Schools and clubs play drone soccer indoors, in netted arenas about 6 by 3 by 3 m. They need a caged quadcopter: a small drone inside a ball that can hit walls, floor and other balls and fly on. A specialist maker will sell it through dealers, who stock spares and help clubs with repairs. A teacher or pupil should therefore be able to replace what breaks most often at the side of the arena.

The drone takes off from a flat floor, so it must stand upright unaided. Pilots change the flight pack between periods by hand. Players and referees must see team lights from every side. The clubs already own the packs and 2.4 GHz transmitters.

| Need | Target or limit |
|---|---|
| Volume | 5,000 a year |
| Size | 200 mm class; passes a 220 mm ring in any attitude |
| Mass ready to fly | 250 g at most |
| Flight pack (given) | three cells, 11.1 V, 680 mAh, 58 g, 60 x 30 x 17 mm, XT30 plug, 30 A |
| Mean power in play | 78 W |
| Playing time | one 3-minute period on a pack |
| Thrust | at least 3 times the flying weight |
| Rotor speed | up to 38,000 rpm |
| Fall on a hard floor | 1 m, any attitude, nothing broken |
| Pack change | by hand, no tools, within 30 s |
| Ball and propellers | replaceable with hand tools, no soldering |
| Team lights | visible all round |
| Lost radio link | all rotors stop |

## Design

**What a match asks of it**

I aim for 200 g in flight: 142 g of drone and the 58 g pack. Hover then takes 0.2 x 9.81 / 4 = 0.49 N from each rotor. The pack holds 11.1 V x 0.68 Ah = 7.5 Wh, which at 78 W lasts 5.8 minutes.

The fall sizes the structure. If a 1 m fall is stopped in 10 mm, the mean deceleration is 100 g. About 150 g of the drone hangs inside the ball, so its supports carry 0.15 x 981 = 147 N, or 37 N at each of four on a level landing. A landing on one corner is worse.

**Fitting four rotors in the ball**

The ring limits the ball, and the ball limits the propellers. A lattice sphere of 190 mm with 2.2 mm ribs leaves an inside radius of 92.8 mm. Two sizes of propeller lose:

- Three-inch propellers, 76 mm, need their motors at least 54 mm from the centre to clear each other. Their tips would then run at 92 mm, through the frame's supports and under 1 mm from the ribs.
- Two-inch ones fit easily, but need about 25% more power for the same thrust.

I take 63.5 mm propellers with the motors at a radius of 54 mm. Neighbouring discs are 76.4 - 63.5 = 12.9 mm apart. The tips reach 85.8 mm, which leaves 7 mm to the ribs and about 4.5 mm to the supports.

**Motors under the arms, pack on top**

Motors standing on the arms would put the blades level with the pack. The pack stands on edge, and its corner lies 30.8 mm from a motor's axis, inside the blade's 31.75 mm. So the motors hang under the arms and the pack sits above them. The frame's underside is 14 mm above the seam, which brings the blades close to the seam, where the ball is widest.

**Motor and propeller**

A 1404 outrunner of 4,600 rpm/V gives 60 / (2π x 4,600) = 2.08 mN·m per ampere. I estimate hover at 15,700 rpm and 4 mN·m; the motor is rated at 10 mN·m lasting and 20 peak. It drives the propeller directly, and its own ball bearings carry the thrust.

The plug allows 30 A for seconds, or 7.5 A per motor, so at least about 15 mN·m. Thrust rises with torque, to about 1.8 N each. That makes 7.2 / 1.96 = 3.7 times the weight.

The three-bladed propellers are moulded in polycarbonate, two of each hand. At 38,000 rpm a blade of about 0.4 g pulls some 110 N on a root of about 10 mm². That is 11 MPa, far below the material's strength of about 60.

**A flat frame, still too weak**

The frame is one flat plate of FR4 glass-epoxy, 3.2 mm thick. With the foot of its support taken as free to turn, an arm's root sees 37 N x 81 mm = 3.0 N·m. On a section of 6.5 x 3.2 mm that is 270 MPa, against 300. This leaves out the motor's own inertia, which relieves the root, and the blow's peak above its mean, which adds to it. A half-sine blow peaks at 1.57 times its mean, or 424 MPa, more than the motor can relieve, so even a level landing can break an arm. Under the mean load alone, an arm 5.5 mm wide throughout would reach 319, so only the part outside the motor narrows to 5.5. A corner landing loads one arm several times as hard and can break it.

Carbon laminate would be lighter and stiffer. It also conducts and shades radio, and here the receiver is stuck to the frame, with open solder joints just below. FR4 costs some grams and avoids both. Plates are drilled and routed from sheet, which needs no mould and asks only for inside corners that a cutter can reach.

**Brackets between frame and ball**

The arms could run straight into the ball's rim, but only with the frame at the seam. The blades would then hang about 14 mm below it, where the ball is narrower. Four brackets of glass-filled nylon carry the frame above the seam instead. Each has a socket round the arm's tip, one screw, and a foot clamped in the rim. A broken one comes off without soldering. Moulding suits 20,000 a year; the socket needs a slide in the mould.

**A ball that opens at the equator**

A vertical seam would cut through both the pack's opening and the base. An equatorial one puts a stiff double flange round the rotors. Each half is moulded in polycarbonate along the polar axis. The lattice has the pattern of a football, and its windows end in upright flats so that core and cavity can part. Ten ribs flare into each flange. Twelve pins stop the flanges from sliding, and four M2 screws hold the halves.

The lower pole is cut flat 91 mm below the seam, which leaves five flats to stand on. The upper pole is an open ring of 93.6 mm. A hinged hatch would keep the sphere whole, but adds a latch that every collision can strike. The pack goes in on edge, 60 x 17 mm with a diagonal of 62 mm, so it passes with room for fingers.

**Pack, boards and wires**

A 2 mm phenolic plate stands 1.6 mm above the frame, so that a 1.2 mm strap can pass beneath it. The controller hangs on silicone dampers under the frame, in the rotors' inflow. It carries the four motor bridges, with a temperature sensor among them. A tail board between two ears of the frame holds the upright pack plug, fuse, capacitor, buzzer and rear lights.

Two 18 AWG leads and a three-core signal lead join the boards, and three 26 AWG leads run under each arm, taped down. The light strip lies in a channel in the upper flange, over 356 degrees. Its lead plugs in under the tail board. Motors, strap, plugs, receiver, strip and fasteners are bought.

**Building and repairing it**

Brackets and motors go on the frame first, then the battery plate, tail board, receiver and controller. The motor leads are soldered with the frame on its back, and the propellers follow. The airframe is laid in the lower half, the upper half closes over it, and four screws go in from below. Last, the strip is plugged in and its lead tied.

Taking out those four screws frees the lower half and exposes the propellers, each held by two screws.

**Check against the brief**

- **Volume:** met in principle; moulds for the plastic parts, routed sheet for the plates. About 20 drones and 80 brackets a working day are within reach of one mould for each part.
- **Size:** met. The flange is 200 mm across, the pin bosses 202.4 and the lugs 208.4, so the ball passes the 220 mm ring.
- **Standing upright:** met, on five flats about 26 mm from the axis, with the heavy parts centred.
- **Mass:** 200 g by estimate, but up to 245 g with the stronger parts and screens called for below, close under the 250 g; to be weighed with them in.
- **Pack:** met; its 17 mm fits between the strap's sides, 18.8 mm apart, its 62 mm diagonal passes the 93.6 mm opening, and its plug fits the XT30.
- **Mean power and playing time:** 5.8 minutes at 78 W against 3; the 78 W is to be tested in play. Adding the full 45 g allowed under "Fall" would raise it to about 78 x 1.225^1.5 = 106 W, past the target, though the pack would still last 4.3 minutes. The controller measures the draw, and also holds its mean over a period to 78 W. Hover, about 4 A at 200 g, would then take 4 x 11.1 x 1.225^1.5 = 60 W, so the drone stays up; what the hold costs in play is to be tested.
- **Thrust:** 3.7 times the weight by estimate, but only just 3 with the full 45 g; to be tested before those grams are spent.
- **Rotor speed:** the blades' strength allows 38,000 rpm. In still air that would take 4 x (38 / 15.7)² = 23 mN·m, past the motor's peak of 20, so only a fast climb, which unloads the blades, can reach it. If it is needed in still air, the propeller must have less pitch.
- **Fall:** missed. A level landing can already break an arm. A metre straight on to a lug can break the bracket or the frame's arm there, and takes the ribs past yield. Heavier parts would add mass to every flight, but 7.2 / (3 x 9.81) = 0.245 kg leaves room for 45 g at most, if the thrust proves as estimated. The arms, brackets and ribs must be strengthened within it, to sizes still to be worked out and drop-tested; a new frame means moving every motor and board across.
- **Pack change:** no tools needed; the 30 s is to be tested.
- **Repair:** met for ball, brackets and propellers. The rear left bracket and the upper half also need a new cable tie, and the upper half's light strip must be moved across or renewed. A motor or a blown fuse still needs soldering.
- **Lights:** the strip runs all round, but the ball's red wall swallows blue and green. The upper half must be moulded in clear polycarbonate for both teams' colours to show; brightness is then to be tested.
- **Lost link:** the controller stops the rotors; to be tested.

The controller's current limit can't stop a short ahead of it, so the tail board has a 30 A fuse beside the pack plug. At full power the controller loses about 6 W by estimate, and would overheat without the rotors' air; the temperature sensor at its bridges stops the motors at 100 °C. Both are to be tested.

One danger remains. The lattice keeps out other balls but not fingers, so the pilot must disarm before reaching in. Pupils will forget, so each propeller needs a removable screen too fine for a finger; what it takes of the thrust and of those 45 g has to be tested.

The drone modelled below has neither the stronger parts nor the screens yet. No pupil may fly it until both are in and have passed their tests, and the fuse, the temperature stop and the hold on power have passed theirs.

design.py (build123d, millimetres) builds the pieces and their assembly, and ends with product, the parts list, where each made piece names the folder of its shop programs. Its other words: bodies: what moves as one, the first standing still; joins: how the copies of a body hold; joints: a tree, each at 0 in the pose drawn; flexible: thin and springy; cables: drawn only; order: each copy with the way it comes from, and how far; show: about six seconds of the product at work; in_place: wound, tied or threaded where it sits; yearly: how many are made in a year; spec: the ratings, loads, sizes and flows of such a product; drives: what moves each axis; tools: tool points with their payload; balances: it walks, flies, swims or balances. Part 1 of 2:

FILE: design.py
"""Caged soccer quadcopter, 200 mm class. +x is aft; heights named _Z count from the seam of the ball."""

import functools
import math

from build123d import *


LOW = (Align.CENTER, Align.CENTER, Align.MIN)
HIGH = (Align.CENTER, Align.CENTER, Align.MAX)

# M2 fasteners
M2, M2_PITCH, M2_CLEAR = 2, 0.4, 2.2
NUT_AF, NUT_H, LOCK_NUT_H = 4, 1.6, 2.2
SINK_D = 4.5
MOTOR_SCREW_L, BUTTON_SCREW_L, TAIL_SCREW_L, CAGE_SCREW_L, STACK_SCREW_L = 5, 9, 8, 14, 20

# Lattice: a truncated icosahedron with a pentagon at each pole. Corners are (longitude from a pentagon's middle, latitude).
BALL_R = 95
RIB_T = 2.2
RIB_EDGE = 0.55
RIB_W, LEVEL_RIB_W, POLE_RIB_W, SPOKE_W = 3.2, 2.6, 2.6, 2.3
SECTORS = 5
SECTOR = 360 / SECTORS
POLE, TIP, SHOULDER, FOOT, ROOT = (0, 69.9), (0, 46.6), (22.4, 31), (11.8, 9.9), (SECTOR / 4, 0)
WINDOW_R, BELT_R, SPOKE_R, ROOT_R = 8, 5, 3.5, 3
BELT_FLAT, PENTAGON_FLAT = 5.4, 3.8  # windows end in upright flats this far from a corner, so that the mould opens along the polar axis
RING_R, RING_W, RING_H, RING_Z, RING_LAT = 46.8, 2.9, 2.1, 80.8, 59
LOWER_H = 91  # the lower half stands on five flats of its polar pentagon
SEAM_GAP = 0.1  # the lugs clamp the brackets' feet before the flanges meet
SEAM = LOWER_H + SEAM_GAP
PIP_D, PIP_H = 2.4, 1.8
POLE_WINDOW_R = 31.4

# Flange
FLANGE_IN, FLANGE_R, FLANGE_H = 94.8, 100, 3
CHANNEL_IN, CHANNEL_OUT, CHANNEL_H = 95.8, 97.3, 2  # takes the light strip in the upper half, and cores the lower
HAUNCH_R, HAUNCH_Z, HAUNCH_SAG = 98.3, 7.5, 0.5  # each rib flares into the flange, and spreads over the channel to its outer wall
HAUNCH_FRONT, HAUNCH_BACK, HAUNCH_TOP_W, FLARE_R, FLARE_SAG = 5, 3.7, 0.4, 2, 0.8
BOLT_R = 99.3
LUG_R, LUG_BLEND, COLLAR_D, COLLAR_H = 4.9, 8, 7, 1
SOLE_W, SOLE_H = 8.4, 1.2  # a pad under each lower lug floors the bracket's pocket
BOSS_D, PIN_D, PIN_HOLE = 3.8, 1.5, 1.8
NOTCH_ANGLE, NOTCH_W = 301, 4.5  # lets the strip's lead in
STRIP_W, STRIP_T, GLUE_GAP = 1.8, 1.1, 0.02

# Frame
ARMS = (45, 135, 225, 315)
BOSSES = [arm + 22.5 * k for arm in ARMS for k in (1, 2, 3)]
FRAME_Z, FRAME_T = 14, 3.2
FRAME_TOP = FRAME_Z + FRAME_T
MOTOR_R, TIP_HOLE_R, ARM_END_R = 54, 78.5, 87
ARM_W, ARM_TIP_W = 6.5, 5.5
PAD_R, PAD_WAIST_R, PAD_LOBE_W, PAD_RELIEF_D = 9, 6.7, 5.4, 4.7  # the shaft's clip runs in the relief
MOUNT_R = 4.5  # motor face: 4 x M2 on a 9 mm circle
DECK_R, DECK_END_W = 21.5, 9
STACK_PITCH = 25.5  # standard pattern of combined flight controllers
STACK_R = STACK_PITCH / math.sqrt(2)
EAR_X, EAR_Y, EAR_W = 45.8, 16, 5.5
INSIDE_R = 1.2

# Battery plate and strap
PLATE_T = 2
PLATE_Z = FRAME_TOP + NUT_H
ARROW_X, ARROW_L, ARROW_W, ARROW_R = 9.6, 5.6, 9, 0.8
SLOT_Y, SLOT_L, SLOT_W = 10, 17.6, 2.6
STRAP_W, STRAP_T = 15, 1.2
BUCKLE_Y, BUCKLE_Z, BUCKLE_H, BUCKLE_WIRE = 12, 40, 8, 1.3
LOOP_Z, TAIL_Y, TAIL_END_Z = 48.5, 24.5, 13

# Bracket
TONGUE_W, TONGUE_T, HEAD_W, HEAD_FROM_R, HEAD_R, HEAD_Z = 6.5, 2.5, 8, 83, 89.6, 12.5
LEG_W, LEG_TOP_T, LEG_FOOT_T, LEG_FOOT_R = 6, 4.5, 3.2, 94
THROAT_R, ANKLE_R, HEEL_R, HEAD_EDGE = 2, 1, 2, 0.6
TONGUE_ROOT_R = 0.6
TIP_PLAY_W, TIP_PLAY_H = 0.2, 0.3  # of the arm's tip in its socket: room for a routed edge and a thick sheet
FOOT_T, FOOT_END = 3, 2.4  # the foot lies between the lugs
LEAD_IN = 0.3
PLAY = 0.1
DRAFT = 1

# Motor: a 1404 outrunner, bought complete and balanced; depths count down from its mounting face
BASE_R, BASE_T, BASE_SCALLOP_R, BASE_WAIST_R = 6.5, 2, 3, 4
NECK_D, TUBE_D, TUBE_END = 6.7, 6, 8.6
STATOR_D, STATOR_H, STATOR_DEPTH, TEETH = 14, 4, 4.2, 9
YOKE_R, TOOTH_W, SHOE_R, SLOT_GAP, COIL_W, COIL_OVER = 3.9, 1.2, 6.3, 1.1, 2.7, 1.2
BELL_D, BELL_BORE, FLUX_DEPTH, FLUX_H = 18, 16.4, 3.3, 5.6
MAGNETS, MAGNET_T, MAGNET_H, MAGNET_GAP, MAGNET_SEAT = 12, 1, 4.2, 0.7, 0.6  # N42SH; poles alternate, and stand between teeth of the cap
CAP_DEPTH = FLUX_DEPTH + FLUX_H
CAP_RIM, CAP_FLOOR, CAP_T, CAP_CHAMFER = 0.5, 1, 2, 1.2
CAP_BOSS_D, CAP_H, CAP_HUB_D = 8.6, 3.5, 2.9
VENT_R, VENT_W, VENT_ARC = 5.9, 2.4, 60  # three spokes
SHAFT_D, SHAFT_OUT, PILOT_D, PILOT_L, RUNNING_GAP = 2, 1.3, 1.5, 3.5, 0.05
CLIP_D, CLIP_T = 4, 0.5
PROP_DEPTH = CAP_DEPTH + CAP_H
PROP_HOLE_R = 2.5  # T-mount: 1.5 mm pilot, 2 x M2 at 5 mm

# Propeller. Stations: (radius, leading edge y, trailing edge y, leading edge z, trailing edge z, thickness)
PROP_D, HUB_D, HUB_H, BLADES = 63.5, 9, 6.5, 3
PIN_TAPER = 0.07  # draft of the hub's holes, a side
TRAIL_T, CAMBER = 0.4, 0.04
# Poles of either face, as shares of chord and thickness: a round nose and a tapered tail.
AEROFOIL = [(0, 0), (0, 1.1), (0.1, 1.15), (0.5, 0.9), (0.9, 0.9), (0.95, 1.2), (1, 0)]
STATIONS = [(2.5, 2.2, -2.2, -1.8, -4.4, 1.8), (5, 2.8, -4.8, -1.1, -4.9, 1.7), (9, 3.1, -7.4, -0.6, -5.5, 1.5), (14, 3.4, -8.5, -0.6, -5.75, 1.45),
            (19, 3.9, -8.3, -0.5, -5.5, 1.4), (25, 5, -6, -0.3, -4.5, 1.35), (32, 8, -1.4, -0.5, -3.3, 1.3)]  # coned up, so that spin balances lift
ROTORS = {"rear right": (45, 1, 26), "front right": (135, -1, 25), "front left": (225, 1, 90), "rear left": (315, -1, 17)}  # arm, hand, blade angle

# Control board, on its dampers
BOARD_W, BOARD_EDGE, BOARD_T, BOARD_Z, BOARD_HOLE, BOARD_EAR_R = 34, 22, 1.6, 5.6, 3, 3
DAMPER_D, DAMPER_LOW_D, DAMPER_LOW_H = 4.9, 4.4, 1.8
HALF_HOLE_D, HALF_HOLE_SIDES = 1.1, (2, 6, 8)  # unplated
USB_TAB_W, USB_TAB_R = 10.4, 27.4  # carries the USB socket, on the right
PAD_ROW, PHASE_PITCH = 15.3, 4  # the motors' leads lie on pads along the edges of the open underside
# Three tabs reach out from under the deck: (arm, from and to on its left)
TAB_R, TAB_SOCKET_R, TAB_SOCKET_SIDE = 21.6, 21, 8.7
TABS = {"link": (45, -12.1, -5.3), "receiver": (135, -14.5, -4.8), "pack": (315, 5.8, 20)}
LINK_SOCKET, RECEIVER_SOCKET = [(TABS[name][0], TAB_SOCKET_R, -TAB_SOCKET_SIDE) for name in ("link", "receiver")]  # mouths, as (arm, along it, to its left)
POWER_PAD_D, POWER_HOLE = 3, 2  # the bare end of a pack lead is bent down into its plated hole
POWER_PADS = {"plus": (315, 19, 13.6), "minus": (315, 19, 8.4)}
RECEIVER_X, RECEIVER_W, RECEIVER_T, RECEIVER_TAPE_T = 2.5, 10, 1.6, 1
AERIAL_X, AERIAL_D, AERIAL_END_Y = 6.4, 1.4, 52  # its last 31 mm, a quarter wave, stand clear of deck, pack and board

# Tail board; x counts from its screws
TAIL_T, TAIL_BAR_W, TAIL_NECK_Y, TAIL_END_X, TAIL_TIP_Y = 1.2, 7, 8, 23, 19.5
TAIL_KNEE = (11, 10.5)
PLUG_X, PLUG_L, PLUG_W, PLUG_H, PLUG_PITCH = 0.5, 10.2, 5.2, 11.5, 5  # XT30
CAN_X, CAN_D, CAN_H, CAN_PITCH = 7.3, 6.3, 10.5, 2.5
FUSE_X, FUSE_Y, FUSE_L, FUSE_W, FUSE_CAP = 9, 5.6, 10.1, 3.1, 1.8  # beside the capacitor, with one end at the pack plug
PLUG_PIN_D, CAN_PIN_D, PIN_L, PIN_PLAY = 1.6, 0.6, 2.4, 0.2
SOCKET_X, SOCKET_MOUTH_Y = 6.3, -7.3  # the light strip's socket, under the board
TAIL_POWER_PADS = {"plus": (-1.4, -7.1), "minus": (1.4, -11.2)}
SIGNAL_PITCH = 1.5
TAIL_LINK_PADS = [(-2.3, 8.5 + k * SIGNAL_PITCH) for k in range(3)]

# JST SH sockets and plugs
SOCKET_L, SOCKET_H, SOCKET_PITCH, SOCKET_WALL = 4.25, 2.9, 1, 0.5
SH_PLUG_T, SH_PLUG_IN, SH_PLUG_OUT, SH_PLUG_GRIP, SH_KEY = 1.9, 3, 2, 0.04, 0.5

# Harness
LEAD_D, THIN_LEAD_D, FINE_LEAD_D, POWER_LEAD_D, CORE_PITCH = 1, 0.8, 0.6, 2.3, 1.1  # 26, 28, 30 and 18 AWG
TAPE_FROM_R, TAPE_L, TAPE_T = 25, 17, 0.25
WRAP_R, WRAP_L, WRAP_Z, WRAP_SIDE = 31, 5, 14.6, 7.5  # the pack leads are taped to the rear left arm
TIE_R, TIE_W, TIE_T, TIE_ROOM = 81.5, 1.8, 0.7, 2


def polar(r, angle, z=0):
    return Vector(r * math.cos(math.radians(angle)), r * math.sin(math.radians(angle)), z)


def on_arm(arm, r, side, z):
    return polar(r, arm, z) + polar(side, arm + 90)


def ray(lon, lat):
    return polar(math.cos(math.radians(lat)), lon, math.sin(math.radians(lat)))


def across(corner, lon=0):
    """The corner's mirror image in the meridian at lon."""
    return 2 * lon - corner[0], corner[1]


def turned(profile):
    """A solid of revolution about z from (radius, z) corners."""
    with BuildPart() as solid:
        with BuildSketch(Plane.XZ):
            Polygon(*profile, align=None)
        revolve(axis=Axis.Z)
    return solid.part


def sleeve(outside, bore, height):
    with BuildPart() as ring:
        Cylinder(outside / 2, height, align=LOW)
        Hole(bore / 2)
    return ring.part


def window_sides(kind):
    """The sides of a window, in turn: (from, to, half of the rib's width, radius of the corner that follows)."""
    rib, level, pole, mid = RIB_W / 2, LEVEL_RIB_W / 2, POLE_RIB_W / 2, SECTOR / 2
    near = across
    far = functools.partial(across, lon=mid)
    upright, beside = (FOOT[0], 0), (SHOULDER[0], 0)
    if kind == "pentagon":
        return [(TIP, SHOULDER, rib, SPOKE_R), (SHOULDER, beside, PENTAGON_FLAT, SPOKE_R), (SHOULDER, FOOT, rib, WINDOW_R), (FOOT, near(FOOT), level, WINDOW_R),
                (near(FOOT), near(SHOULDER), rib, SPOKE_R), (near(beside), near(SHOULDER), PENTAGON_FLAT, SPOKE_R), (near(SHOULDER), TIP, rib, WINDOW_R)]
    if kind == "slot":
        return [(near(FOOT), FOOT, level, WINDOW_R), (FOOT, ROOT, rib, ROOT_R), ((mid, -1), (-mid, -1), 0, ROOT_R), (near(ROOT), near(FOOT), rib, WINDOW_R)]
    if kind == "belt":
        return [(SHOULDER, far(SHOULDER), level, WINDOW_R), (far(SHOULDER), far(FOOT), rib, WINDOW_R), (far(FOOT), far(upright), BELT_FLAT, BELT_R),
                (far(FOOT), far(ROOT), rib, WINDOW_R), ((SECTOR, -0.5), (0, -0.5), 0, WINDOW_R), (ROOT, FOOT, rib, BELT_R),
                (upright, FOOT, BELT_FLAT, WINDOW_R), (FOOT, SHOULDER, rib, WINDOW_R)]
    if kind == "hexagon":
        return [(POLE, far(POLE), pole, WINDOW_R), (far(POLE), far(TIP), pole, WINDOW_R), (far(TIP), far(SHOULDER), rib, WINDOW_R),
                (far(SHOULDER), SHOULDER, level, WINDOW_R), (SHOULDER, TIP, rib, WINDOW_R), (TIP, POLE, pole, WINDOW_R)]
    crown = [((0, RING_LAT), (mid, RING_LAT), 0, SPOKE_R), ((mid, RING_LAT), (mid, 0), SPOKE_W / 2, SPOKE_R), (far(SHOULDER), SHOULDER, level, WINDOW_R),
             (SHOULDER, TIP, rib, WINDOW_R), (TIP, POLE, pole, SPOKE_R)]
    return crown if kind == "crown" else [(near(a), near(b), half, radius) for a, b, half, radius in crown]


def window(sides):
    """What a window takes out of the ball: a round-cornered pyramid whose apex is the ball's centre."""
    ends = [(ray(*a), ray(*b), half) for a, b, half, _ in sides]
    axis = sum((a + b for a, b, _ in ends), Vector()).normalized()
    walls = [a.cross(b).normalized() * math.copysign(1, a.cross(b).dot(axis)) - (a + b).normalized() * (half / BALL_R) for a, b, half in ends]
    edges = [m.cross(n) for m, n in zip(walls, walls[1:] + walls[:1])]
    with BuildPart() as pyramid:
        for size in (0.7, 1.1):
            plane = Plane(axis * BALL_R * size, z_dir=axis)
            corners = [plane.to_local_coords(edge * (BALL_R * size / edge.dot(axis))) for edge in edges]
            with BuildSketch(plane) as outline:
                Polygon(*[(c.X, c.Y) for c in corners], align=None)
                for corner, side in zip(corners, sides):
                    fillet(outline.vertices().sort_by_distance(corner)[0], side[3] * size)
        loft(ruled=True)
    return pyramid.part


def lattice(kinds, top):
    """Half of the ball with these windows in each sector, from the seam to the height top."""
    pyramids = [window(window_sides(kind)) for kind in kinds]
    with BuildPart() as dome:
        Sphere(BALL_R, arc_size1=-6, align=None)
        Sphere(BALL_R - RIB_T, mode=Mode.SUBTRACT)
        with PolarLocations(0, SECTORS):
            add(pyramids, mode=Mode.SUBTRACT)
        walls = dome.faces().filter_by(GeomType.SPHERE, reverse=True).filter_by(lambda f: f.center().Z > -BALL_R / 12)
        fillet([e for e in walls.edges() if abs(e.start_point().length - e.end_point().length) < RIB_T / 2], RIB_EDGE)
        Box(3 * BALL_R, 3 * BALL_R, top, align=LOW, mode=Mode.INTERSECT)
    return dome.part


def haunch():
    """The foot of a rib that leaves the flange at +x and leans toward -y. Under the rib it stands all but upright, so that the mould opens."""
    inner, roof, wall = BALL_R - 2 * RIB_T, (CHANNEL_H + FLANGE_H) / 2, (FLANGE_IN + CHANNEL_IN) / 2
    crest = (math.sqrt((BALL_R - RIB_EDGE / 2) ** 2 - HAUNCH_Z**2), HAUNCH_Z)
    toe, knee = (-HAUNCH_BACK - FLARE_R, FLANGE_H), (-HAUNCH_BACK, FLANGE_H + FLARE_R)
    peak = -HAUNCH_BACK + (HAUNCH_Z - knee[1]) * math.tan(math.radians(2 * DRAFT))
    lean = FLANGE_H * math.tan(math.radians(3 * DRAFT))
    with BuildPart() as way_out:  # of the core, under the rib and through the flange's bore
        with BuildSketch(Plane.YZ):
            Polygon((0, 0), (-HAUNCH_BACK - PLAY, knee[1]), (2 * toe[0], knee[1]), (2 * toe[0], 0), align=None)
        extrude(amount=FLANGE_R)
        Cone(FLANGE_IN + lean, FLANGE_IN - lean, 2 * FLANGE_H, rotation=(0, 0, 180), align=LOW, mode=Mode.INTERSECT)
    with BuildPart() as foot:
        with BuildSketch(Plane.XZ.rotated((0, 0, -SECTOR / 8))):
            with BuildLine():
                Polyline(crest, (inner, HAUNCH_Z), (inner, 0), (wall, 0), (wall, roof), (HAUNCH_R, roof), (HAUNCH_R, FLANGE_H))
                SagittaArc((HAUNCH_R, FLANGE_H), crest, HAUNCH_SAG)
            make_face()
        revolve(axis=Axis.Z, revolution_arc=SECTOR / 4)
        with BuildSketch(Plane.YZ):
            with BuildLine():
                Polyline(toe, (toe[0], 0), (HAUNCH_FRONT, 0), (HAUNCH_FRONT, FLANGE_H))
                SagittaArc((HAUNCH_FRONT, FLANGE_H), (peak + HAUNCH_TOP_W, HAUNCH_Z), FLARE_SAG)
                Polyline((peak + HAUNCH_TOP_W, HAUNCH_Z), (peak, HAUNCH_Z), knee)
                SagittaArc(knee, toe, FLARE_R / 4)
            make_face()
        extrude(amount=FLANGE_R, mode=Mode.INTERSECT)
        add(way_out.part, mode=Mode.SUBTRACT)
        with BuildSketch():
            Polygon((inner, -RIB_W), (FLANGE_IN, HAUNCH_FRONT), (inner, 2 * HAUNCH_FRONT), align=None)
        extrude(amount=HAUNCH_Z, taper=-2 * DRAFT, mode=Mode.SUBTRACT)
        Sphere(BALL_R - RIB_T + PLAY, rotation=(0, 0, 180), mode=Mode.SUBTRACT)
    return foot.part


def flange(turn=0):
    """The hollow flange of either half, with four lugs, twelve pin bosses and the feet of ten ribs. turn: the longitude of a pentagon."""
    foot = haunch()
    with BuildPart() as rim:
        with BuildSketch() as outline:
            Circle(FLANGE_R)
            with PolarLocations(BOLT_R, len(ARMS), ARMS[0]):
                Circle(LUG_R)
            fillet(outline.vertices().filter_by(lambda v: abs(abs(v.X) - abs(v.Y)) < 2 * LUG_R and abs(Vector(v).length - FLANGE_R) < 0.01), LUG_BLEND)
            Circle(FLANGE_IN, mode=Mode.SUBTRACT)
        extrude(amount=FLANGE_H)
        fillet(rim.faces().sort_by(Axis.Z)[-1].outer_wire().edges(), RIB_EDGE)
        with BuildSketch():
            with Locations([polar(BOLT_R, angle) for angle in BOSSES]):
                Circle(BOSS_D / 2)
        extrude(amount=FLANGE_H)
        with BuildSketch():
            Circle(CHANNEL_OUT)
            Circle(CHANNEL_IN, mode=Mode.SUBTRACT)
        extrude(amount=CHANNEL_H, mode=Mode.SUBTRACT)
        with PolarLocations(0, SECTORS, turn):
            add(foot, rotation=(0, 0, ROOT[0]))
            add(foot.mirror(Plane.XZ), rotation=(0, 0, -ROOT[0]))
    return rim.part


@functools.cache
def make_upper_cage():
    ribs = lattice(("pentagon", "slot", "belt", "crown", "other crown"), RING_Z)
    rim = flange(SECTOR / 2)
    pip_r = RING_R + RING_W + PIP_D / 2
    with BuildPart() as cage:
        add(ribs, rotation=(0, 0, SECTOR / 2))
        Cylinder(RING_R + RING_W / 3, BALL_R, align=LOW, mode=Mode.SUBTRACT)
        with BuildSketch(Plane.XZ) as ring:
            with Locations((RING_R, RING_Z)):
                Rectangle(RING_W, RING_H, align=(Align.MIN, Align.MAX))
            fillet(ring.vertices().filter_by(lambda v: v.X > RING_R + RING_W / 2), RIB_EDGE)
        revolve(axis=Axis.Z)
        with BuildSketch(Plane.XY.offset(math.sqrt((BALL_R - RIB_T) ** 2 - pip_r**2) - PIP_H * 0.7)):
            with PolarLocations(pip_r, SECTORS, SECTOR / 2):
                Circle(PIP_D / 2 - 0.3)
        extrude(amount=PIP_H + RIB_T / 4)
        add(rim)
        with BuildSketch(Plane.XY.offset(FLANGE_H)):  # collars that trap the nuts
            with PolarLocations(BOLT_R, len(ARMS), ARMS[0]):
                Circle(COLLAR_D / 2)
                RegularPolygon((NUT_AF + PLAY) / 2, 6, major_radius=False, mode=Mode.SUBTRACT)
        extrude(amount=COLLAR_H)
        with PolarLocations(BOLT_R, len(ARMS), ARMS[0]):
            Hole(M2_CLEAR / 2)
        with BuildSketch():
            with Locations([polar(BOLT_R, angle) for angle in BOSSES]):
                Circle(PIN_HOLE / 2)
        extrude(amount=FLANGE_H, mode=Mode.SUBTRACT)
        with Locations(Location(polar(FLANGE_IN, NOTCH_ANGLE), NOTCH_ANGLE)):
            Box(2 * (CHANNEL_IN - FLANGE_IN) + CHANNEL_H / 2, NOTCH_W, CHANNEL_H, align=LOW, mode=Mode.SUBTRACT)
    return cage.part


@functools.cache
def make_lower_cage():
    """Built dome up, as it lies in the mould."""
    ribs = lattice(("pentagon", "slot", "belt", "hexagon"), LOWER_H)
    rim = flange()
    pip = ray(*POLE) * (BALL_R - RIB_T)
    with BuildPart() as cage:
        add(ribs)
        with BuildSketch() as pole:
            RegularPolygon(POLE_WINDOW_R, SECTORS)
            fillet(pole.vertices(), WINDOW_R)
        extrude(amount=BALL_R, mode=Mode.SUBTRACT)
        with BuildSketch(Plane.XY.offset(pip.Z - PIP_H)):
            with PolarLocations(pip.X, SECTORS):
                Circle(PIP_D / 2)
        extrude(amount=PIP_H + RIB_T / 2)
        add(rim)
        with BuildSketch():
            with Locations([polar(BOLT_R, angle) for angle in BOSSES]):
                Circle(PIN_D / 2)
        extrude(amount=PLAY - FLANGE_H)
        chamfer(cage.edges().group_by(Axis.Z)[0], 0.3)
        with BuildSketch(Plane.XY.offset(FLANGE_H)):  # pads under the lugs
            with PolarLocations(BOLT_R, len(ARMS), ARMS[0]):
                Circle(SOLE_W / 2)
                Rectangle(SOLE_W, SOLE_W, align=(Align.MAX, Align.CENTER))
            Circle(FLANGE_IN, mode=Mode.SUBTRACT)
        extrude(amount=SOLE_H)
        with PolarLocations(BOLT_R, len(ARMS), ARMS[0]):
            Hole(M2_CLEAR / 2)
        with BuildSketch():  # pockets for the brackets' feet
            with PolarLocations(BOLT_R + FOOT_END + 2 * PLAY, len(ARMS), ARMS[0]):
                RectangleRounded(4 * LUG_R, LEG_W, FOOT_END, align=(Align.MAX, Align.CENTER))
        extrude(amount=FOOT_T - SEAM_GAP, mode=Mode.SUBTRACT)
    return cage.part


def deck():
    """The blunt diamond that the frame's middle and the battery plate share."""
    with BuildSketch() as diamond:
        Polygon(*[polar(DECK_R, a) + polar(side * DECK_END_W / 2, a + 90) for a in range(0, 360, 90) for side in (-1, 1)], align=None)
        fillet(diamond.vertices(), 2 * INSIDE_R)
    return diamond.sketch


def frame_outline():
    with BuildSketch() as pad:
        with BuildLine():
            for a in range(0, 360, 90):
                lobe_end = polar(PAD_R, a) + polar(PAD_LOBE_W / 2, a + 90)
                Line(polar(PAD_R, a) - polar(PAD_LOBE_W / 2, a + 90), lobe_end)
                ThreePointArc(lobe_end, polar(PAD_WAIST_R, a + 45), polar(PAD_R, a + 90) + polar(PAD_LOBE_W / 2, a))
        make_face()
    middle = deck()
    with BuildSketch() as outline:
        add(middle)
        for arm in ARMS[:2]:
            Rectangle(2 * MOTOR_R, ARM_W, rotation=arm)
            RectangleRounded(2 * ARM_END_R, ARM_TIP_W, INSIDE_R, rotation=arm)
        with PolarLocations(MOTOR_R, len(ARMS), ARMS[0], rotate=False):
            add(pad.sketch)
        with PolarLocations(TIP_HOLE_R, len(ARMS), ARMS[0]):  # the arms swell round the brackets' screws
            Circle(TONGUE_W / 2)
        for side in (1, -1):  # ears that carry the tail board
            SlotCenterPoint((EAR_X, side * (EAR_X + EAR_Y) / 2), (EAR_X, side * EAR_Y), EAR_W)
        offset(amount=INSIDE_R)
        offset(amount=-INSIDE_R)
    return outline.sketch


MOTORS = [polar(MOTOR_R, arm) for arm in ARMS]
MOTOR_HOLES = [motor + polar(MOUNT_R, a) for motor in MOTORS for a in range(0, 360, 90)]
TIP_HOLES = [polar(TIP_HOLE_R, arm) for arm in ARMS]
STACK_HOLES = [polar(STACK_R, a) for a in range(0, 360, 90)]
EAR_HOLES = [Vector(EAR_X, side * EAR_Y) for side in (1, -1)]


def make_frame():
    outline = frame_outline()
    with BuildPart() as frame:
        extrude(outline, amount=FRAME_T)
        with Locations(MOTOR_HOLES + TIP_HOLES + STACK_HOLES + EAR_HOLES):
            Hole(M2_CLEAR / 2)
        with Locations(MOTORS):
            Hole(PAD_RELIEF_D / 2)
    return frame.part


def plate_windows():
    with BuildSketch() as windows:
        for way in (1, -1):
            Polygon((way * ARROW_X, -way * ARROW_W / 2), (way * (ARROW_X + ARROW_L), 0), (way * ARROW_X, way * ARROW_W / 2), align=None)
        fillet(windows.vertices(), ARROW_R)
        with GridLocations(0, 2 * SLOT_Y, 1, 2):
            SlotOverall(SLOT_L, SLOT_W)
    return windows.sketch


def make_battery_plate():
    outline, windows = deck(), plate_windows()
    with BuildPart() as plate:
        extrude(outline, amount=PLATE_T)
        extrude(windows, amount=PLATE_T, mode=Mode.SUBTRACT)
        with Locations([hole + (0, 0, PLATE_T) for hole in STACK_HOLES]):
            CounterSinkHole(M2_CLEAR / 2, SINK_D / 2, counter_sink_angle=90)
    return plate.part


def bracket_back():
    """The bracket's top and outer faces in side view, from its screw hole on the arm's top: tongue, head, leg, foot."""
    corners = [(TIP_HOLE_R - TONGUE_W / 2, FRAME_TOP + TONGUE_T), (HEAD_R, FRAME_TOP + TONGUE_T), (HEAD_R + 0.4, HEAD_Z), (LEG_FOOT_R, 0), (BOLT_R + FOOT_END, 0)]
    return [(r - TIP_HOLE_R, z - FRAME_TOP) for r, z in corners]


def arm_socket():
    """What the arm's tip takes out of the bracket's head: a closed pocket with a lead-in. Its roof is the tongue's underside."""
    mouth, end = HEAD_FROM_R - TIP_HOLE_R, ARM_END_R - TIP_HOLE_R + 2 * PLAY
    with BuildPart() as pocket:
        for x, more in ((mouth - PLAY, LEAD_IN + PLAY), (mouth + LEAD_IN + PLAY, PLAY / 2), (end, 0)):
            with BuildSketch(Plane.YZ.offset(x)):
                Rectangle(ARM_TIP_W + TIP_PLAY_W + 2 * more, FRAME_T + TIP_PLAY_H + more, align=(Align.CENTER, Align.MAX))
        loft(ruled=True)
    return pocket.part


def make_bracket():
    tongue, top, neck, ankle, toe = bracket_back()
    sole = toe[1] - FOOT_T
    throat, shin = (neck[0] - LEG_TOP_T, neck[1]), (ankle[0] - LEG_FOOT_T, ankle[1])
    heel = (shin[0] + (shin[0] - throat[0]) * FOOT_T / HEAD_Z, sole)
    head_from = HEAD_FROM_R - TIP_HOLE_R
    pocket = arm_socket()
    with BuildPart() as bracket:
        with BuildSketch(Plane.XZ) as side:
            Polygon((head_from + PLAY, neck[1]), throat, heel, (toe[0], sole), toe, ankle, neck, top, (head_from, top[1]), align=None)
            for corner, radius in ((throat, THROAT_R), (ankle, ANKLE_R), (heel, HEEL_R)):
                fillet(side.vertices().sort_by_distance(corner)[0], radius)
        extrude(amount=HEAD_W, both=True)
        with BuildSketch(Plane.YZ):
            head, leg, slope = HEAD_W / 2, LEG_W / 2, math.tan(math.radians(DRAFT))
            flank = [(leg - slope * (neck[1] - sole), sole), (leg, neck[1]), (head - slope * (top[1] - neck[1]), neck[1]), (head, top[1])]
            Polygon(*flank, *[(-y, z) for y, z in flank[::-1]], align=None)
        extrude(amount=2 * toe[0], mode=Mode.INTERSECT)
        fillet(bracket.faces().sort_by(Axis.X)[-1].edges().filter_by(lambda e: abs(e.center().Y) > 1), FOOT_END)
        with BuildSketch():
            SlotCenterPoint(((head_from + PLAY) / 2, 0), (0, 0), TONGUE_W)
        extrude(amount=TONGUE_T)
        roots = [bracket.edges().sort_by_distance((head_from, way * TONGUE_W / 2, TONGUE_T / 2))[0] for way in (1, -1)]
        fillet(roots, TONGUE_ROOT_R)
        fillet(bracket.faces().sort_by(Axis.Z)[-1].edges().sort_by(Axis.X)[-3:], HEAD_EDGE)
        add(pocket, mode=Mode.SUBTRACT)
        with Locations((0, 0, 0), (BOLT_R - TIP_HOLE_R, 0, 0)):
            Hole(M2_CLEAR / 2)
    return bracket.part


def make_motor_base():
    """With its two ball bearings, which aren't drawn."""
    bore = SHAFT_D / 2 + RUNNING_GAP
    body = turned([(bore, 0), (bore, -TUBE_END), (TUBE_D / 2, -TUBE_END), (TUBE_D / 2, -STATOR_DEPTH), (NECK_D / 2, -STATOR_DEPTH), (NECK_D / 2, -BASE_T), (BASE_R, -BASE_T), (BASE_R, 0)])
    with BuildPart() as base:
        add(body)
        with PolarLocations(BASE_WAIST_R + BASE_SCALLOP_R, 4, 45):
            Hole(BASE_SCALLOP_R)
        with PolarLocations(MOUNT_R, 4):
            Hole(M2 / 2)
    return base.part


def make_stator_core():
    with BuildPart() as core:
        with BuildSketch():
            Circle(STATOR_D / 2)
            RegularPolygon(SHOE_R, TEETH, major_radius=False, rotation=180 / TEETH, mode=Mode.SUBTRACT)
            with PolarLocations(SHOE_R, TEETH, 180 / TEETH):
                Rectangle(STATOR_D / 4, SLOT_GAP, mode=Mode.SUBTRACT)
            with PolarLocations(0, TEETH):
                Rectangle(SHOE_R, TOOTH_W, align=(Align.MIN, Align.CENTER))
            Circle(YOKE_R)
            Circle(TUBE_D / 2, mode=Mode.SUBTRACT)
        extrude(amount=-STATOR_H)
    return core.part


def make_stator_winding():
    with BuildPart() as coil:
        with BuildSketch(Plane.YZ.offset(YOKE_R)):
            with Locations((0, -STATOR_H / 2)):
                RectangleRounded(COIL_W, STATOR_H + 2 * COIL_OVER, COIL_OVER)
                Rectangle(TOOTH_W, STATOR_H, mode=Mode.SUBTRACT)
        extrude(amount=SHOE_R - YOKE_R)
    with BuildPart() as winding:
        with PolarLocations(0, TEETH):
            add(coil.part)
        with BuildSketch(Plane.XY.offset(COIL_OVER / 4)):  # the wires from coil to coil
            Circle(YOKE_R + 0.5)
            Circle(YOKE_R - 0.2, mode=Mode.SUBTRACT)
        extrude(amount=COIL_OVER / 2)
    return winding.part


def make_motor_bell():
    """Cap, flux ring, magnets, shaft and clip. z = 0 is the motor's mounting face."""
    r, ring, poles, shaft, pilot = BELL_D / 2, BELL_BORE / 2, BELL_BORE / 2 - MAGNET_T, SHAFT_D / 2, PILOT_D / 2 - 0.01
    floor, hub, end, magnets = -CAP_DEPTH - CAP_FLOOR, -TUBE_END - RUNNING_GAP, -PROP_DEPTH - PILOT_L, MAGNET_SEAT + MAGNET_H - CAP_DEPTH
    body = turned([(0, end), (pilot - 0.2, end), (pilot, end + LEAD_IN), (pilot, -PROP_DEPTH), (CAP_BOSS_D / 2, -PROP_DEPTH), (CAP_BOSS_D / 2, -CAP_DEPTH - CAP_T),
                   (r - CAP_CHAMFER, -CAP_DEPTH - CAP_T), (r, -CAP_DEPTH - CAP_RIM), (r, -CAP_DEPTH - 0.2), (r - 0.1, -CAP_DEPTH - 0.1), (r, -CAP_DEPTH),
                   (r, -FLUX_DEPTH - 0.2), (r - 0.2, -FLUX_DEPTH), (ring, -FLUX_DEPTH), (ring, magnets), (poles, magnets), (poles, floor),
                   (CAP_HUB_D / 2, floor), (CAP_HUB_D / 2, hub), (shaft, hub), (shaft, RUNNING_GAP), (CLIP_D / 2, RUNNING_GAP), (CLIP_D / 2, RUNNING_GAP + CLIP_T),
                   (shaft, RUNNING_GAP + CLIP_T), (shaft, SHAFT_OUT), (0, SHAFT_OUT)])
    with BuildPart() as bell:
        add(body)
        with BuildSketch(Plane.XY.offset(magnets)):  # gaps between the magnets, down to the teeth that space them
            with PolarLocations(ring - PLAY, MAGNETS):
                Rectangle(MAGNET_T, MAGNET_GAP, align=(Align.MAX, Align.CENTER))
        extrude(amount=MAGNET_SEAT - MAGNET_H, mode=Mode.SUBTRACT)
        with BuildSketch(Plane.XY.offset(floor)):
            with BuildLine(mode=Mode.PRIVATE):
                path = CenterArc((0, 0), VENT_R, -VENT_ARC / 2, VENT_ARC)
            with PolarLocations(0, 3, 90):
                SlotArc(path, VENT_W)
        extrude(amount=-CAP_T, mode=Mode.SUBTRACT)
        with BuildSketch(Plane.XY.offset(floor)):
            with PolarLocations(PROP_HOLE_R, 2):
                Circle(M2 / 2)
        extrude(amount=-CAP_H, mode=Mode.SUBTRACT)
    return bell.part


def camber_line(station, hand, s):
    """The blade's middle at the share s of its chord, as (y, z)."""
    _, lead_y, trail_y, lead_z, trail_z, _ = station
    return hand * (lead_y + s * (trail_y - lead_y)), lead_z + s * (trail_z - lead_z) + CAMBER * (lead_y - trail_y) * 4 * s * (1 - s)


def propeller(hand):
    """hand 1 turns anticlockwise from above, -1 clockwise; both blow down. z = 0 lies on the bell."""
    with BuildPart() as blade:
        for station in STATIONS:
            middle = [(*camber_line(station, hand, s), (full * station[5] + (s == 1) * TRAIL_T) / 2) for s, full in AEROFOIL]
            with BuildSketch(Plane.YZ.offset(station[0])):
                with BuildLine():
                    back, face = [Bezier(*[(y, z + way * half) for y, z, half in middle]) for way in (1, -1)]
                    Line(back @ 1, face @ 1)
                make_face()
        loft()
        Cylinder(PROP_D / 2, 4 * HUB_H, mode=Mode.INTERSECT)
    end = HUB_D / 2 - HUB_H / 2 * math.tan(math.radians(2 * DRAFT))
    hub = turned([(0, 0), (end, 0), (HUB_D / 2, -HUB_H / 2), (end, -HUB_H), (0, -HUB_H)])
    with BuildPart() as prop:
        add(hub)
        with PolarLocations(0, BLADES):
            add(blade.part)
        with BuildSketch():
            Circle(PILOT_D / 2 + PIN_TAPER / 2 + 0.01)
            with PolarLocations(PROP_HOLE_R, 2):
                Circle(M2_CLEAR / 2 + PIN_TAPER)
        extrude(amount=-HUB_H, taper=math.degrees(PIN_TAPER / HUB_H), mode=Mode.SUBTRACT)
    return prop.part


@functools.cache
def make_propeller_ccw():
    return propeller(1)


@functools.cache
def make_propeller_cw():
    return propeller(-1)


def control_board_outline():
    with BuildSketch() as outline:
        with PolarLocations(0, 2, 0, 180):
            RectangleRounded(BOARD_W, BOARD_EDGE, INSIDE_R / 2)
        with GridLocations(STACK_PITCH, STACK_PITCH, 2, 2):
            Circle(BOARD_EAR_R)
        with PolarLocations(USB_TAB_R, 1, 90 - ARMS[0]):
            RectangleRounded(USB_TAB_R, USB_TAB_W, INSIDE_R, align=(Align.MAX, Align.CENTER))
        for arm, right, left in TABS.values():
            with Locations(Location(on_arm(arm - ARMS[0], TAB_R, (right + left) / 2, 0), arm - ARMS[0])):
                RectangleRounded(TAB_R - STACK_PITCH / 2 + INSIDE_R, left - right, INSIDE_R / 2, align=(Align.MAX, Align.CENTER))
        offset(amount=INSIDE_R / 2)
        offset(amount=-INSIDE_R / 2)
        for arm in ARMS:
            sides = [way * side for side in HALF_HOLE_SIDES for way in (1, -1)]
            free = [side for side in sides if not any(arm == tab and right < side < left for tab, right, left in TABS.values())]
            with Locations([on_arm(arm - ARMS[0], BOARD_W / 2, side, 0) for side in free]):
                Circle(HALF_HOLE_D / 2, mode=Mode.SUBTRACT)
    return outline.sketch


def make_control_board():
    outline = control_board_outline()
    with BuildPart() as board:
        extrude(outline, amount=BOARD_T)
        with GridLocations(STACK_PITCH, STACK_PITCH, 2, 2):
            Hole(BOARD_HOLE / 2)
        with Locations([on_arm(arm - ARMS[0], r, side, 0) for arm, r, side in POWER_PADS.values()]):
            Hole(POWER_HOLE / 2)
    return board.part


def tail_board_outline():
    fin = [(0, TAIL_NECK_Y), (TAIL_BAR_W, TAIL_NECK_Y), TAIL_KNEE, (TAIL_END_X, TAIL_TIP_Y)]
    with BuildSketch() as outline:
        Polygon(*[(x, -y) for x, y in fin], *fin[::-1], align=None)
        fillet(outline.vertices().group_by(Axis.X)[-1], INSIDE_R)
        SlotCenterToCenter(2 * EAR_Y, TAIL_BAR_W, rotation=90)
        fillet(outline.vertices().filter_by(lambda v: abs(abs(v.Y) - TAIL_NECK_Y) < 0.01), INSIDE_R)
    return outline.sketch


def make_tail_board():
    outline = tail_board_outline()
    with BuildPart() as board:
        extrude(outline, amount=TAIL_T)
        with GridLocations(0, 2 * EAR_Y, 1, 2):
            Hole(M2_CLEAR / 2)
        with Locations(*TAIL_POWER_PADS.values()):
            Hole(POWER_HOLE / 2)
        with Locations((PLUG_X, 0)), GridLocations(0, PLUG_PITCH, 1, 2):
            Hole((PLUG_PIN_D + PIN_PLAY) / 2)
        with Locations((CAN_X, 0)), GridLocations(CAN_PITCH, 0, 2, 1):
            Hole((CAN_PIN_D + PIN_PLAY) / 2)
    return board.part


def make_battery_plug():
    """XT30 male, upright: a keyed shroud round two 2 mm pins."""
    with BuildPart() as plug:
        with BuildSketch() as shroud:
            Rectangle(PLUG_W, PLUG_L)
            fillet(shroud.vertices().group_by(Axis.Y)[0], PLUG_W * 0.4)
            fillet(shroud.vertices().group_by(Axis.Y)[-1], 0.5)
        extrude(amount=PLUG_H)
        with BuildSketch(Plane.XY.offset(PLUG_H)):
            add(shroud.sketch)
            offset(amount=-0.6, kind=Kind.INTERSECTION)
        extrude(amount=-PLUG_H * 0.6, mode=Mode.SUBTRACT)
        with GridLocations(0, PLUG_PITCH, 1, 2):
            Cylinder(1, PLUG_H - 1, align=LOW)
            Cylinder(PLUG_PIN_D / 2, PIN_L, align=HIGH)
    return plug.part


def make_capacitor():
    r = CAN_D / 2
    can = turned([(0, 0), (r - 0.3, 0), (r, 0.3), (r, 1), (r - 0.3, 1.4), (r, 1.8), (r, CAN_H - 0.4), (r - 0.4, CAN_H), (0, CAN_H)])
    with BuildPart() as capacitor:
        add(can)
        with GridLocations(CAN_PITCH, 0, 2, 1):
            Cylinder(CAN_PIN_D / 2, PIN_L, align=HIGH)
    return capacitor.part


def make_fuse():
    with BuildPart() as fuse:
        with GridLocations(FUSE_L - FUSE_CAP, 0, 2, 1):
            Box(FUSE_CAP, FUSE_W, FUSE_W, align=LOW)
        with Locations((0, 0, PLAY)):
            Box(FUSE_L - FUSE_CAP, FUSE_W - 2 * PLAY, FUSE_W - 2 * PLAY, align=LOW)
    return fuse.part


def make_socket(pins):
    """JST SH, side entry. The mouth lies at y = 0 and opens toward -y; z = 0 is the board's face, and the socket hangs from it."""
    inside = (pins + 1) * SOCKET_PITCH
    with BuildPart() as socket:
        Box(inside + 2 * SOCKET_WALL, SOCKET_L, SOCKET_H, align=(Align.CENTER, Align.MIN, Align.MAX))
        with BuildSketch(Plane.XZ):
            add(plug_section(inside))
        extrude(amount=-SH_PLUG_IN, mode=Mode.SUBTRACT)
    return socket.part


def plug_section(width):
    """Two cut corners key it."""
    with BuildSketch() as section:
        with Locations((0, -SOCKET_H / 2)):
            Rectangle(width, SH_PLUG_T)
        chamfer(section.vertices().group_by(Axis.Y)[0], SH_KEY)
    return section.sketch


def make_plug(pins):
    inside = (pins + 1) * SOCKET_PITCH
    with BuildPart() as plug:
        with BuildSketch(Plane.XZ):
            add(plug_section(inside + SH_PLUG_GRIP))
        extrude(amount=-SH_PLUG_IN)
        with Locations((0, 0, -SOCKET_H / 2)):
            Box(inside + 2 * SOCKET_WALL, SH_PLUG_OUT, SOCKET_H - 2 * PLAY, align=(Align.CENTER, Align.MAX, Align.CENTER))
    return plug.part


def make_damper():
    """z = 0 is the board's underside."""
    top, bore, waist = FRAME_Z - NUT_H - BOARD_Z, M2 / 2 + 0.02, BOARD_HOLE / 2
    return turned([(bore, -DAMPER_LOW_H), (DAMPER_LOW_D / 2 - 0.4, -DAMPER_LOW_H), (DAMPER_LOW_D / 2, 0.4 - DAMPER_LOW_H), (DAMPER_LOW_D / 2, 0), (waist, 0), (waist, BOARD_T),
                   (DAMPER_D / 2, BOARD_T), (DAMPER_D / 2, top - 0.4), (DAMPER_D / 2 - 0.4, top), (bore, top)])


def make_receiver():
    with BuildPart() as receiver:
        Box(RECEIVER_W, RECEIVER_W, RECEIVER_T, align=HIGH)
        with BuildSketch(Plane.XZ):  # wire aerial in a stiff sleeve
            with Locations((AERIAL_X - RECEIVER_X, -RECEIVER_T / 2)):
                Circle(AERIAL_D / 2)
        extrude(amount=-AERIAL_END_Y)
    return receiver.part


def make_receiver_tape():
    with BuildPart() as tape:
        Box(RECEIVER_W, RECEIVER_W, RECEIVER_TAPE_T, align=HIGH)
    return tape.part


def make_light_strip():
    with BuildPart() as strip:
        with BuildSketch(Plane.XZ):
            with Locations((CHANNEL_IN + GLUE_GAP, 0)):
                Rectangle(STRIP_T, STRIP_W, align=(Align.MIN, Align.MIN))
        revolve(axis=Axis.Z, revolution_arc=356)
    return strip.part


def make_battery_strap():
    """From the buckle down through one slot, under the plate, up through the other, over the top to the buckle, and back on itself. z = 0 is the frame's top."""
    under, loop = NUT_H / 2, LOOP_Z - FRAME_TOP
    low_bar, high_bar = [(BUCKLE_Y, BUCKLE_Z - FRAME_TOP + way * BUCKLE_H / 2) for way in (-1, 1)]
    shoulder, crest = (-SLOT_Y, loop / 2), (0, loop + 3)
    with BuildPart() as strap:
        with BuildSketch(Plane.YZ):
            with BuildLine():
                FilletPolyline(low_bar, (SLOT_Y, 2 * PLATE_T + NUT_H), (SLOT_Y, under), (-SLOT_Y, under), shoulder, radius=1.5)
                offset(amount=STRAP_T / 2)
            make_face()
            with BuildLine():
                FilletPolyline((-SLOT_Y, loop / 3), (-SLOT_Y, loop * 0.7), crest, high_bar, radius=8)
                offset(amount=STRAP_T / 2)
            make_face()
            with BuildLine():
                FilletPolyline((high_bar[0], high_bar[1] + 1.4), (0, crest[1] + 1.3), (-SLOT_Y - 1, loop * 0.72), (-SLOT_Y - 5, loop / 3), (-TAIL_Y, 5), (-TAIL_Y, TAIL_END_Z - FRAME_TOP - 1), radius=9)
                offset(amount=STRAP_T / 2)
            make_face()
            with Locations(low_bar, high_bar):
                Circle(BUCKLE_WIRE / 2 + STRAP_T)
                Circle(BUCKLE_WIRE / 2 + 0.05, mode=Mode.SUBTRACT)
        extrude(amount=STRAP_W / 2, both=True)
        with BuildSketch(Plane.XZ.offset(TAIL_Y - 2)):  # the round end of the free tail
            with Locations((0, TAIL_END_Z - FRAME_TOP + STRAP_W / 2)):
                Rectangle(2 * STRAP_W, STRAP_W, align=(Align.CENTER, Align.MAX))
                Circle(STRAP_W / 2 + 0.1, mode=Mode.SUBTRACT)
        extrude(amount=STRAP_W, mode=Mode.SUBTRACT)
    return strap.part


def make_strap_buckle():
    with BuildPart() as buckle:
        with BuildLine(Plane.XZ) as path:
            half = STRAP_W / 2 + 3
            FilletPolyline((-half, -BUCKLE_H / 2), (half, -BUCKLE_H / 2), (half, BUCKLE_H / 2), (-half, BUCKLE_H / 2), close=True, radius=2.8)
        with BuildSketch(Plane.YZ):
            with Locations((0, -BUCKLE_H / 2)):
                Circle(BUCKLE_WIRE / 2)
        sweep(path=path.line)
    return buckle.part


def make_arm_tape():
    """Round an arm and the three leads under it; z = 0 is the arm's underside."""
    leads = 1.7 * LEAD_D
    with BuildPart() as tape:
        with BuildSketch(Plane.YZ):
            inside = [(-ARM_W / 2, 0), (-leads, -LEAD_D - 0.2), (leads, -LEAD_D - 0.2), (ARM_W / 2, 0), (ARM_W / 2, FRAME_T), (-ARM_W / 2, FRAME_T)]
            Polygon(*inside, align=None)
            offset(amount=TAPE_T)
            Polygon(*inside, align=None, mode=Mode.SUBTRACT)
        extrude(amount=TAPE_L)
    return tape.part


def make_lead_tape():
    """Over the rear left arm's tape and the two pack leads beside it; z = 0 is the arm's underside."""
    half, under, room = ARM_W / 2 + TAPE_T, -LEAD_D - 0.2 - TAPE_T, POWER_LEAD_D / 2 + 0.4
    far, level = WRAP_SIDE + room, WRAP_Z - FRAME_Z
    with BuildPart() as tape:
        with BuildSketch(Plane.YZ):
            inside = [(-half, -TAPE_T), (-half / 2 - TAPE_T, under), (far, under), (far, level + room), (half, FRAME_T + TAPE_T), (-half, FRAME_T + TAPE_T)]
            with BuildSketch(mode=Mode.PRIVATE) as bundle:
                Polygon(*inside, align=None)
                fillet(bundle.vertices().group_by(Axis.X)[-1], room)
            add(bundle.sketch)
            offset(amount=TAPE_T)
            add(bundle.sketch, mode=Mode.SUBTRACT)
        extrude(amount=WRAP_L / 2, both=True)
    return tape.part


def make_cable_tie():
    """Round the arm, the bracket's tongue and the strip's lead; z = 0 is the arm's underside."""
    wide, high = TONGUE_W + TIE_ROOM, FRAME_T + TONGUE_T
    with BuildPart() as tie:
        with BuildSketch(Plane.YZ):
            with Locations((-TIE_ROOM / 2, high / 2)):
                RectangleRounded(wide + 2 * TIE_T, high + 2 * TIE_T, TIE_T)
                Rectangle(wide, high, mode=Mode.SUBTRACT)
        extrude(amount=TIE_W / 2, both=True)
        with BuildSketch(Plane.YZ):
            with Locations((-wide / 2, -TIE_T / 2)):
                RectangleRounded(4, 3.2, 0.8, align=(Align.CENTER, Align.MAX))
        extrude(amount=TIE_W, both=True)
    return tie.part


def screw(head, length, socket_af, socket_depth):
    """An M2 screw from the (radius, z) corners of its head."""
    body = turned([(0, -length), (M2 / 2 - 0.24, -length), (M2 / 2, 0.24 - length), *head, (0, head[-1][1])])
    with BuildPart() as bolt:
        add(body)
        with BuildSketch(Plane.XY.offset(head[-1][1])):
            RegularPolygon(socket_af / 2, 6, major_radius=False)
        extrude(amount=-socket_depth, mode=Mode.SUBTRACT)
    return bolt.part


def make_button_screw(length):
    return screw([(1, 0), (1.75, 0), (1.75, 0.3), (1.55, 0.75), (1.25, 1.1), (0.9, 1.3)], length, 1.3, 0.8)


def make_pan_screw(length):
    body = turned([(0, -length), (M2 / 2 - 0.24, -length), (M2 / 2, 0.24 - length), (1, 0), (2, 0), (2, 0.7), (1.7, 1.25), (1.2, 1.6), (0, 1.6)])
    with BuildPart() as bolt:
        add(body)
        with BuildSketch(Plane.XY.offset(1.6)):
            Rectangle(2, 0.5)
            Rectangle(0.5, 2)
        extrude(amount=-0.9, mode=Mode.SUBTRACT)
    return bolt.part


def make_stack_screw():
    return screw([(1, 1 - SINK_D / 2), (SINK_D / 2, 0)], STACK_SCREW_L, 1.3, 0.8)


def make_nut(height=NUT_H):
    with BuildPart() as nut:
        with BuildSketch():
            RegularPolygon(NUT_AF / 2, 6, major_radius=False)
        extrude(amount=NUT_H)
        if height > NUT_H:
            with Locations((0, 0, NUT_H)):
                Cone(1.9, 1.6, height - NUT_H, align=LOW)
        Hole(M2 / 2)
    return nut.part


def at(point, z, angle=0, flip=False):
    """A place at the height z over the seam, turned about the upright and perhaps upside down."""
    return Pos(point.X, point.Y, SEAM + z) * Rot(0, 0, angle) * Rot(180 * flip, 0, 0)


def on_tab(arm, r, side):
    """The place of a socket on the control board's top, with its mouth outward."""
    return at(on_arm(arm, r, side, 0), BOARD_Z + BOARD_T, arm - 90, flip=True)

CENTRE = Vector()
HUBS = [(polar(MOTOR_R, arm), blade) for arm, _, blade in ROTORS.values()]
RECEIVER = Vector(RECEIVER_X, 0)
HANDS = [hand for _, hand, _ in ROTORS.values()]
TAIL = Vector(EAR_X, 0)
SOCKET = TAIL + (SOCKET_X, SOCKET_MOUTH_Y)

if __name__ == "__main__":
    bracket, base, core, winding = make_bracket(), make_motor_base(), make_stator_core(), make_stator_winding()
    bell, damper, tape = make_motor_bell(), make_damper(), make_arm_tape()
    motor_screw, button_screw, stack_screw = make_button_screw(MOTOR_SCREW_L), make_button_screw(BUTTON_SCREW_L), make_stack_screw()
    tail_screw, cage_screw, nut, lock_nut = make_pan_screw(TAIL_SCREW_L), make_pan_screw(CAGE_SCREW_L), make_nut(), make_nut(LOCK_NUT_H)
    assembly = Compound(children=[
        at(CENTRE, -SEAM_GAP, flip=True) * make_lower_cage(),  # Lower cage-1
        at(CENTRE, 0) * make_upper_cage(),  # Upper cage-1
        at(CENTRE, CHANNEL_H - STRIP_W, NOTCH_ANGLE - 1.5) * make_light_strip(),  # Light strip-1
        *[at(polar(BOLT_R, arm), -FLANGE_H - SOLE_H - SEAM_GAP, flip=True) * cage_screw for arm in ARMS],  # Cage screw
        *[at(polar(BOLT_R, arm), FLANGE_H, arm) * lock_nut for arm in ARMS],  # Cage nut
        at(CENTRE, FRAME_Z) * make_frame(),  # Frame-1
        *[at(hole, FRAME_TOP, arm) * bracket for hole, arm in zip(TIP_HOLES, ARMS)],  # Bracket
        *[at(hole, FRAME_Z, flip=True) * button_screw for hole in TIP_HOLES],  # Bracket screw
        *[at(hole, FRAME_TOP + TONGUE_T, arm + 30) * lock_nut for hole, arm in zip(TIP_HOLES, ARMS)],  # Bracket nut
        *[at(motor, FRAME_Z) * base for motor in MOTORS],  # Motor base
        *[at(hole, FRAME_TOP) * motor_screw for hole in MOTOR_HOLES],  # Motor screw, thread lock
        *[at(motor, FRAME_Z - STATOR_DEPTH, arm + 180) * core for motor, arm in zip(MOTORS, ARMS)],  # Stator core
        *[at(motor, FRAME_Z - STATOR_DEPTH, arm + 180) * winding for motor, arm in zip(MOTORS, ARMS)],  # Stator winding
        *[at(motor, FRAME_Z, blade) * bell for motor, blade in HUBS],  # Motor bell
        *[at(motor, FRAME_Z - PROP_DEPTH, blade) * make_propeller_ccw() for motor, blade in HUBS[0::2]],  # Propeller CCW
        *[at(motor, FRAME_Z - PROP_DEPTH, blade) * make_propeller_cw() for motor, blade in HUBS[1::2]],  # Propeller CW
        *[at(motor + polar(way * PROP_HOLE_R, blade), FRAME_Z - PROP_DEPTH - HUB_H, flip=True) * button_screw for motor, blade in HUBS for way in (1, -1)],  # Hub screw
        at(CENTRE, PLATE_Z) * make_battery_plate(),  # Battery plate-1
        at(CENTRE, FRAME_TOP) * make_battery_strap(),  # Battery strap-1
        at(Vector(0, BUCKLE_Y), BUCKLE_Z) * make_strap_buckle(),  # Strap buckle-1
        *[at(hole, PLATE_Z + PLATE_T) * stack_screw for hole in STACK_HOLES],  # Stack screw
        *[at(hole, z) * nut for z in (FRAME_TOP, FRAME_Z - NUT_H) for hole in STACK_HOLES],  # Stack nut
        *[at(hole, BOARD_Z) * damper for hole in STACK_HOLES],  # Damper
        at(CENTRE, BOARD_Z, ARMS[0]) * make_control_board(),  # Control board-1
        *[at(hole, BOARD_Z - DAMPER_LOW_H, flip=True) * lock_nut for hole in STACK_HOLES],  # Board nut
        on_tab(*LINK_SOCKET) * make_socket(3),  # Link socket-1
        on_tab(*LINK_SOCKET) * make_plug(3),  # Link plug-1
        on_tab(*RECEIVER_SOCKET) * make_socket(4),  # Receiver socket-1
        on_tab(*RECEIVER_SOCKET) * make_plug(4),  # Receiver plug-1
        at(RECEIVER, FRAME_Z) * make_receiver_tape(),  # Receiver tape-1
        at(RECEIVER, FRAME_Z - RECEIVER_TAPE_T) * make_receiver(),  # Receiver-1
        at(TAIL, FRAME_Z - TAIL_T) * make_tail_board(),  # Tail board-1
        at(TAIL + (PLUG_X, 0), FRAME_Z) * make_battery_plug(),  # Battery plug-1
        at(TAIL + (CAN_X, 0), FRAME_Z) * make_capacitor(),  # Capacitor-1
        at(TAIL + (FUSE_X, FUSE_Y), FRAME_Z) * make_fuse(),  # Fuse-1
        at(SOCKET, FRAME_Z - TAIL_T) * make_socket(3),  # Strip socket-1
        at(SOCKET, FRAME_Z - TAIL_T) * make_plug(3),  # Strip plug-1
        *[at(hole, FRAME_TOP) * tail_screw for hole in EAR_HOLES],  # Tail screw
        *[at(hole, FRAME_Z - TAIL_T, flip=True) * lock_nut for hole in EAR_HOLES],  # Tail nut
        *[at(polar(TAPE_FROM_R, arm), FRAME_Z, arm) * tape for arm in ARMS],  # Arm tape
        at(polar(WRAP_R, ARMS[3]), FRAME_Z, ARMS[3]) * make_lead_tape(),  # Lead tape-1
        at(polar(TIE_R, ARMS[3]), FRAME_Z, ARMS[3]) * make_cable_tie(),  # Cable tie-1
    ])


def copies(name, count, first=1):
    return [f"{name}-{k}" for k in range(first, first + count)]


def thread(length, start=0):
    return [{"male": True, "d": M2, "pitch": M2_PITCH, "from": [0, 0, -start], "to": [0, 0, -length]}]


def tapped(radius, count, top, bottom):
    return [{"male": False, "d": M2, "pitch": M2_PITCH, "from": list(polar(radius, a, top)), "to": list(polar(radius, a, bottom))} for a in range(0, 360, 360 // count)]


def lead(d, colour, points, first=None, last=None):
    """A wire of the airframe through points, whose heights count from the seam; first and last: the ways in which it starts and ends."""
    steps = [(b - a).normalized() for a, b in zip(points, points[1:])]
    ways = [Vector(first or steps[0]), *(a + b for a, b in zip(steps, steps[1:])), Vector(last or steps[-1])]
    return {"d": d, "finish": f"{colour} rubber", "through": [["airframe", list(p + (0, 0, SEAM)), list(way.normalized())] for p, way in zip(points, ways)]}


def ribbon(colours, stations, d=LEAD_D, **ends):
    """Cores side by side. stations: (where their middle runs, the step from core to core)."""
    return [lead(d, colour, [middle + (k - (len(colours) - 1) / 2) * Vector(step) for middle, step in stations], **ends) for k, colour in enumerate(colours)]


def at_plug(socket, out, rise=0):
    """A station behind the plug in a socket of the control board."""
    arm, r, side = socket
    return on_arm(arm, r + SH_PLUG_OUT + out, side, BOARD_TOP + SOCKET_H / 2 + rise), polar(SOCKET_PITCH, arm + 90)


UP, DOWN = [0, 0, 1], [0, 0, -1]
BOARD_TOP, UNDER_ARM, RECEIVER_Z = BOARD_Z + BOARD_T, FRAME_Z - LEAD_D / 2 - 0.1, FRAME_Z - RECEIVER_TAPE_T - RECEIVER_T / 2
PROPELLERS = [f"Propeller {'CCW' if hand > 0 else 'CW'}-{k // 2 + 1}" for k, hand in enumerate(HANDS)]
LOCK_NUT = {"bought": "ISO10511 M2", "finish": "blackened steel"}
BUTTON_SCREW = {"bought": "button head screw M2x9", "material": "steel", "finish": "blackened steel", "threads": thread(BUTTON_SCREW_L)}
MOTOR = "brushless outrunner motor 1404, 4600 rpm/V, 9 teeth, 12 poles, ball bearings, dynamically balanced, 2 to 4 cells, 10 A peak"
SH_SOCKET = {"bought": "JST SH socket SM03B-SRSS-TB, 3 pins, 1 A", "material": "PA6", "finish": "#e8e2d0 plastic", "grams": 0.1}
SH_PLUG = {"bought": "JST SH plug SHR-03V-S-B, 3 pins, 1 A", "material": "PA6", "finish": "white plastic", "grams": 0.05}
PLUGS = {"Strip": "Tail board-1", "Link": "Control board-1", "Receiver": "Control board-1"}
STRAP = "hook-and-loop battery strap 15 x 170 with steel buckle"


def rotor_parts(k):
    return [f"Motor bell-{k}", PROPELLERS[k - 1], *copies("Hub screw", 2, 2 * k - 1)]


def motor_parts(k):
    return [f"{name}-{k}" for name in ("Motor base", "Stator core", "Stator winding", "Motor bell")]


def put(what, way, travel):
    return {"put": what if isinstance(what, list) else [what], "from": way, "travel": travel}


# Supply and signals
# - Pack rail, 11.1 V (three cells, 680 mAh, 75 C), 4 A in hover, 20 A in a climb, 30 A for seconds: XT30, fuse, shunt, capacitor and surge diode on the tail board,
#   two 18 AWG leads, control board. The controller reads the shunt, and holds the whole draw to the plug's 30 A, for which both boards are laid, and its mean over a period to 78 W.
#   The pack is the pilot's: it is strapped on for each period, and pulling its plug cuts all power. A four-cell pack, 16.8 V, does no harm, and is refused at arming.
#   The 30 A fuse blows on a short that the controller can't limit. The controller measures the pack and sounds the buzzer when it is low.
# - Each motor: its own bridge of six transistors on the control board, 10 A peak, by three 26 AWG leads under its arm. The bridge reads the back EMF and brakes.
#   The rotors' inflow cools the board. A temperature sensor among the bridges stops the motors at 100 deg C.
# - 5 V, 2 A: step-down converter on the control board.
# - 4.5 V, from that rail or USB through diodes: the receiver, 0.1 A, by a four-core lead and plug to a serial port. Disarming or a lost link stops the motors.
# - 3.3 V, 0.6 A: regulator on the control board, for the five processors and the inertial sensor.
# - 5 V, 2 A on the tail board, from a converter of its own: the buzzer (0.33 A), the shunt's amplifier, six tail lights (0.22 A) and, next in their chain,
#   the light strip (0.6 A), whose lead plugs in there.
# - A three-core lead and plug carry the shunt's reading, the lights' data and the buzzer's switch. It has no ground core, so no motor current can take it.
# The motors' and the pack's leads are soldered, as on all boards of this class: the motors' last, on the board's open underside, and the pack's on the bench.
# With the two plugs pulled and the tapes off, they are long enough for the board to come off its screws.
UNDER_BOARD = BOARD_Z - LEAD_D / 2
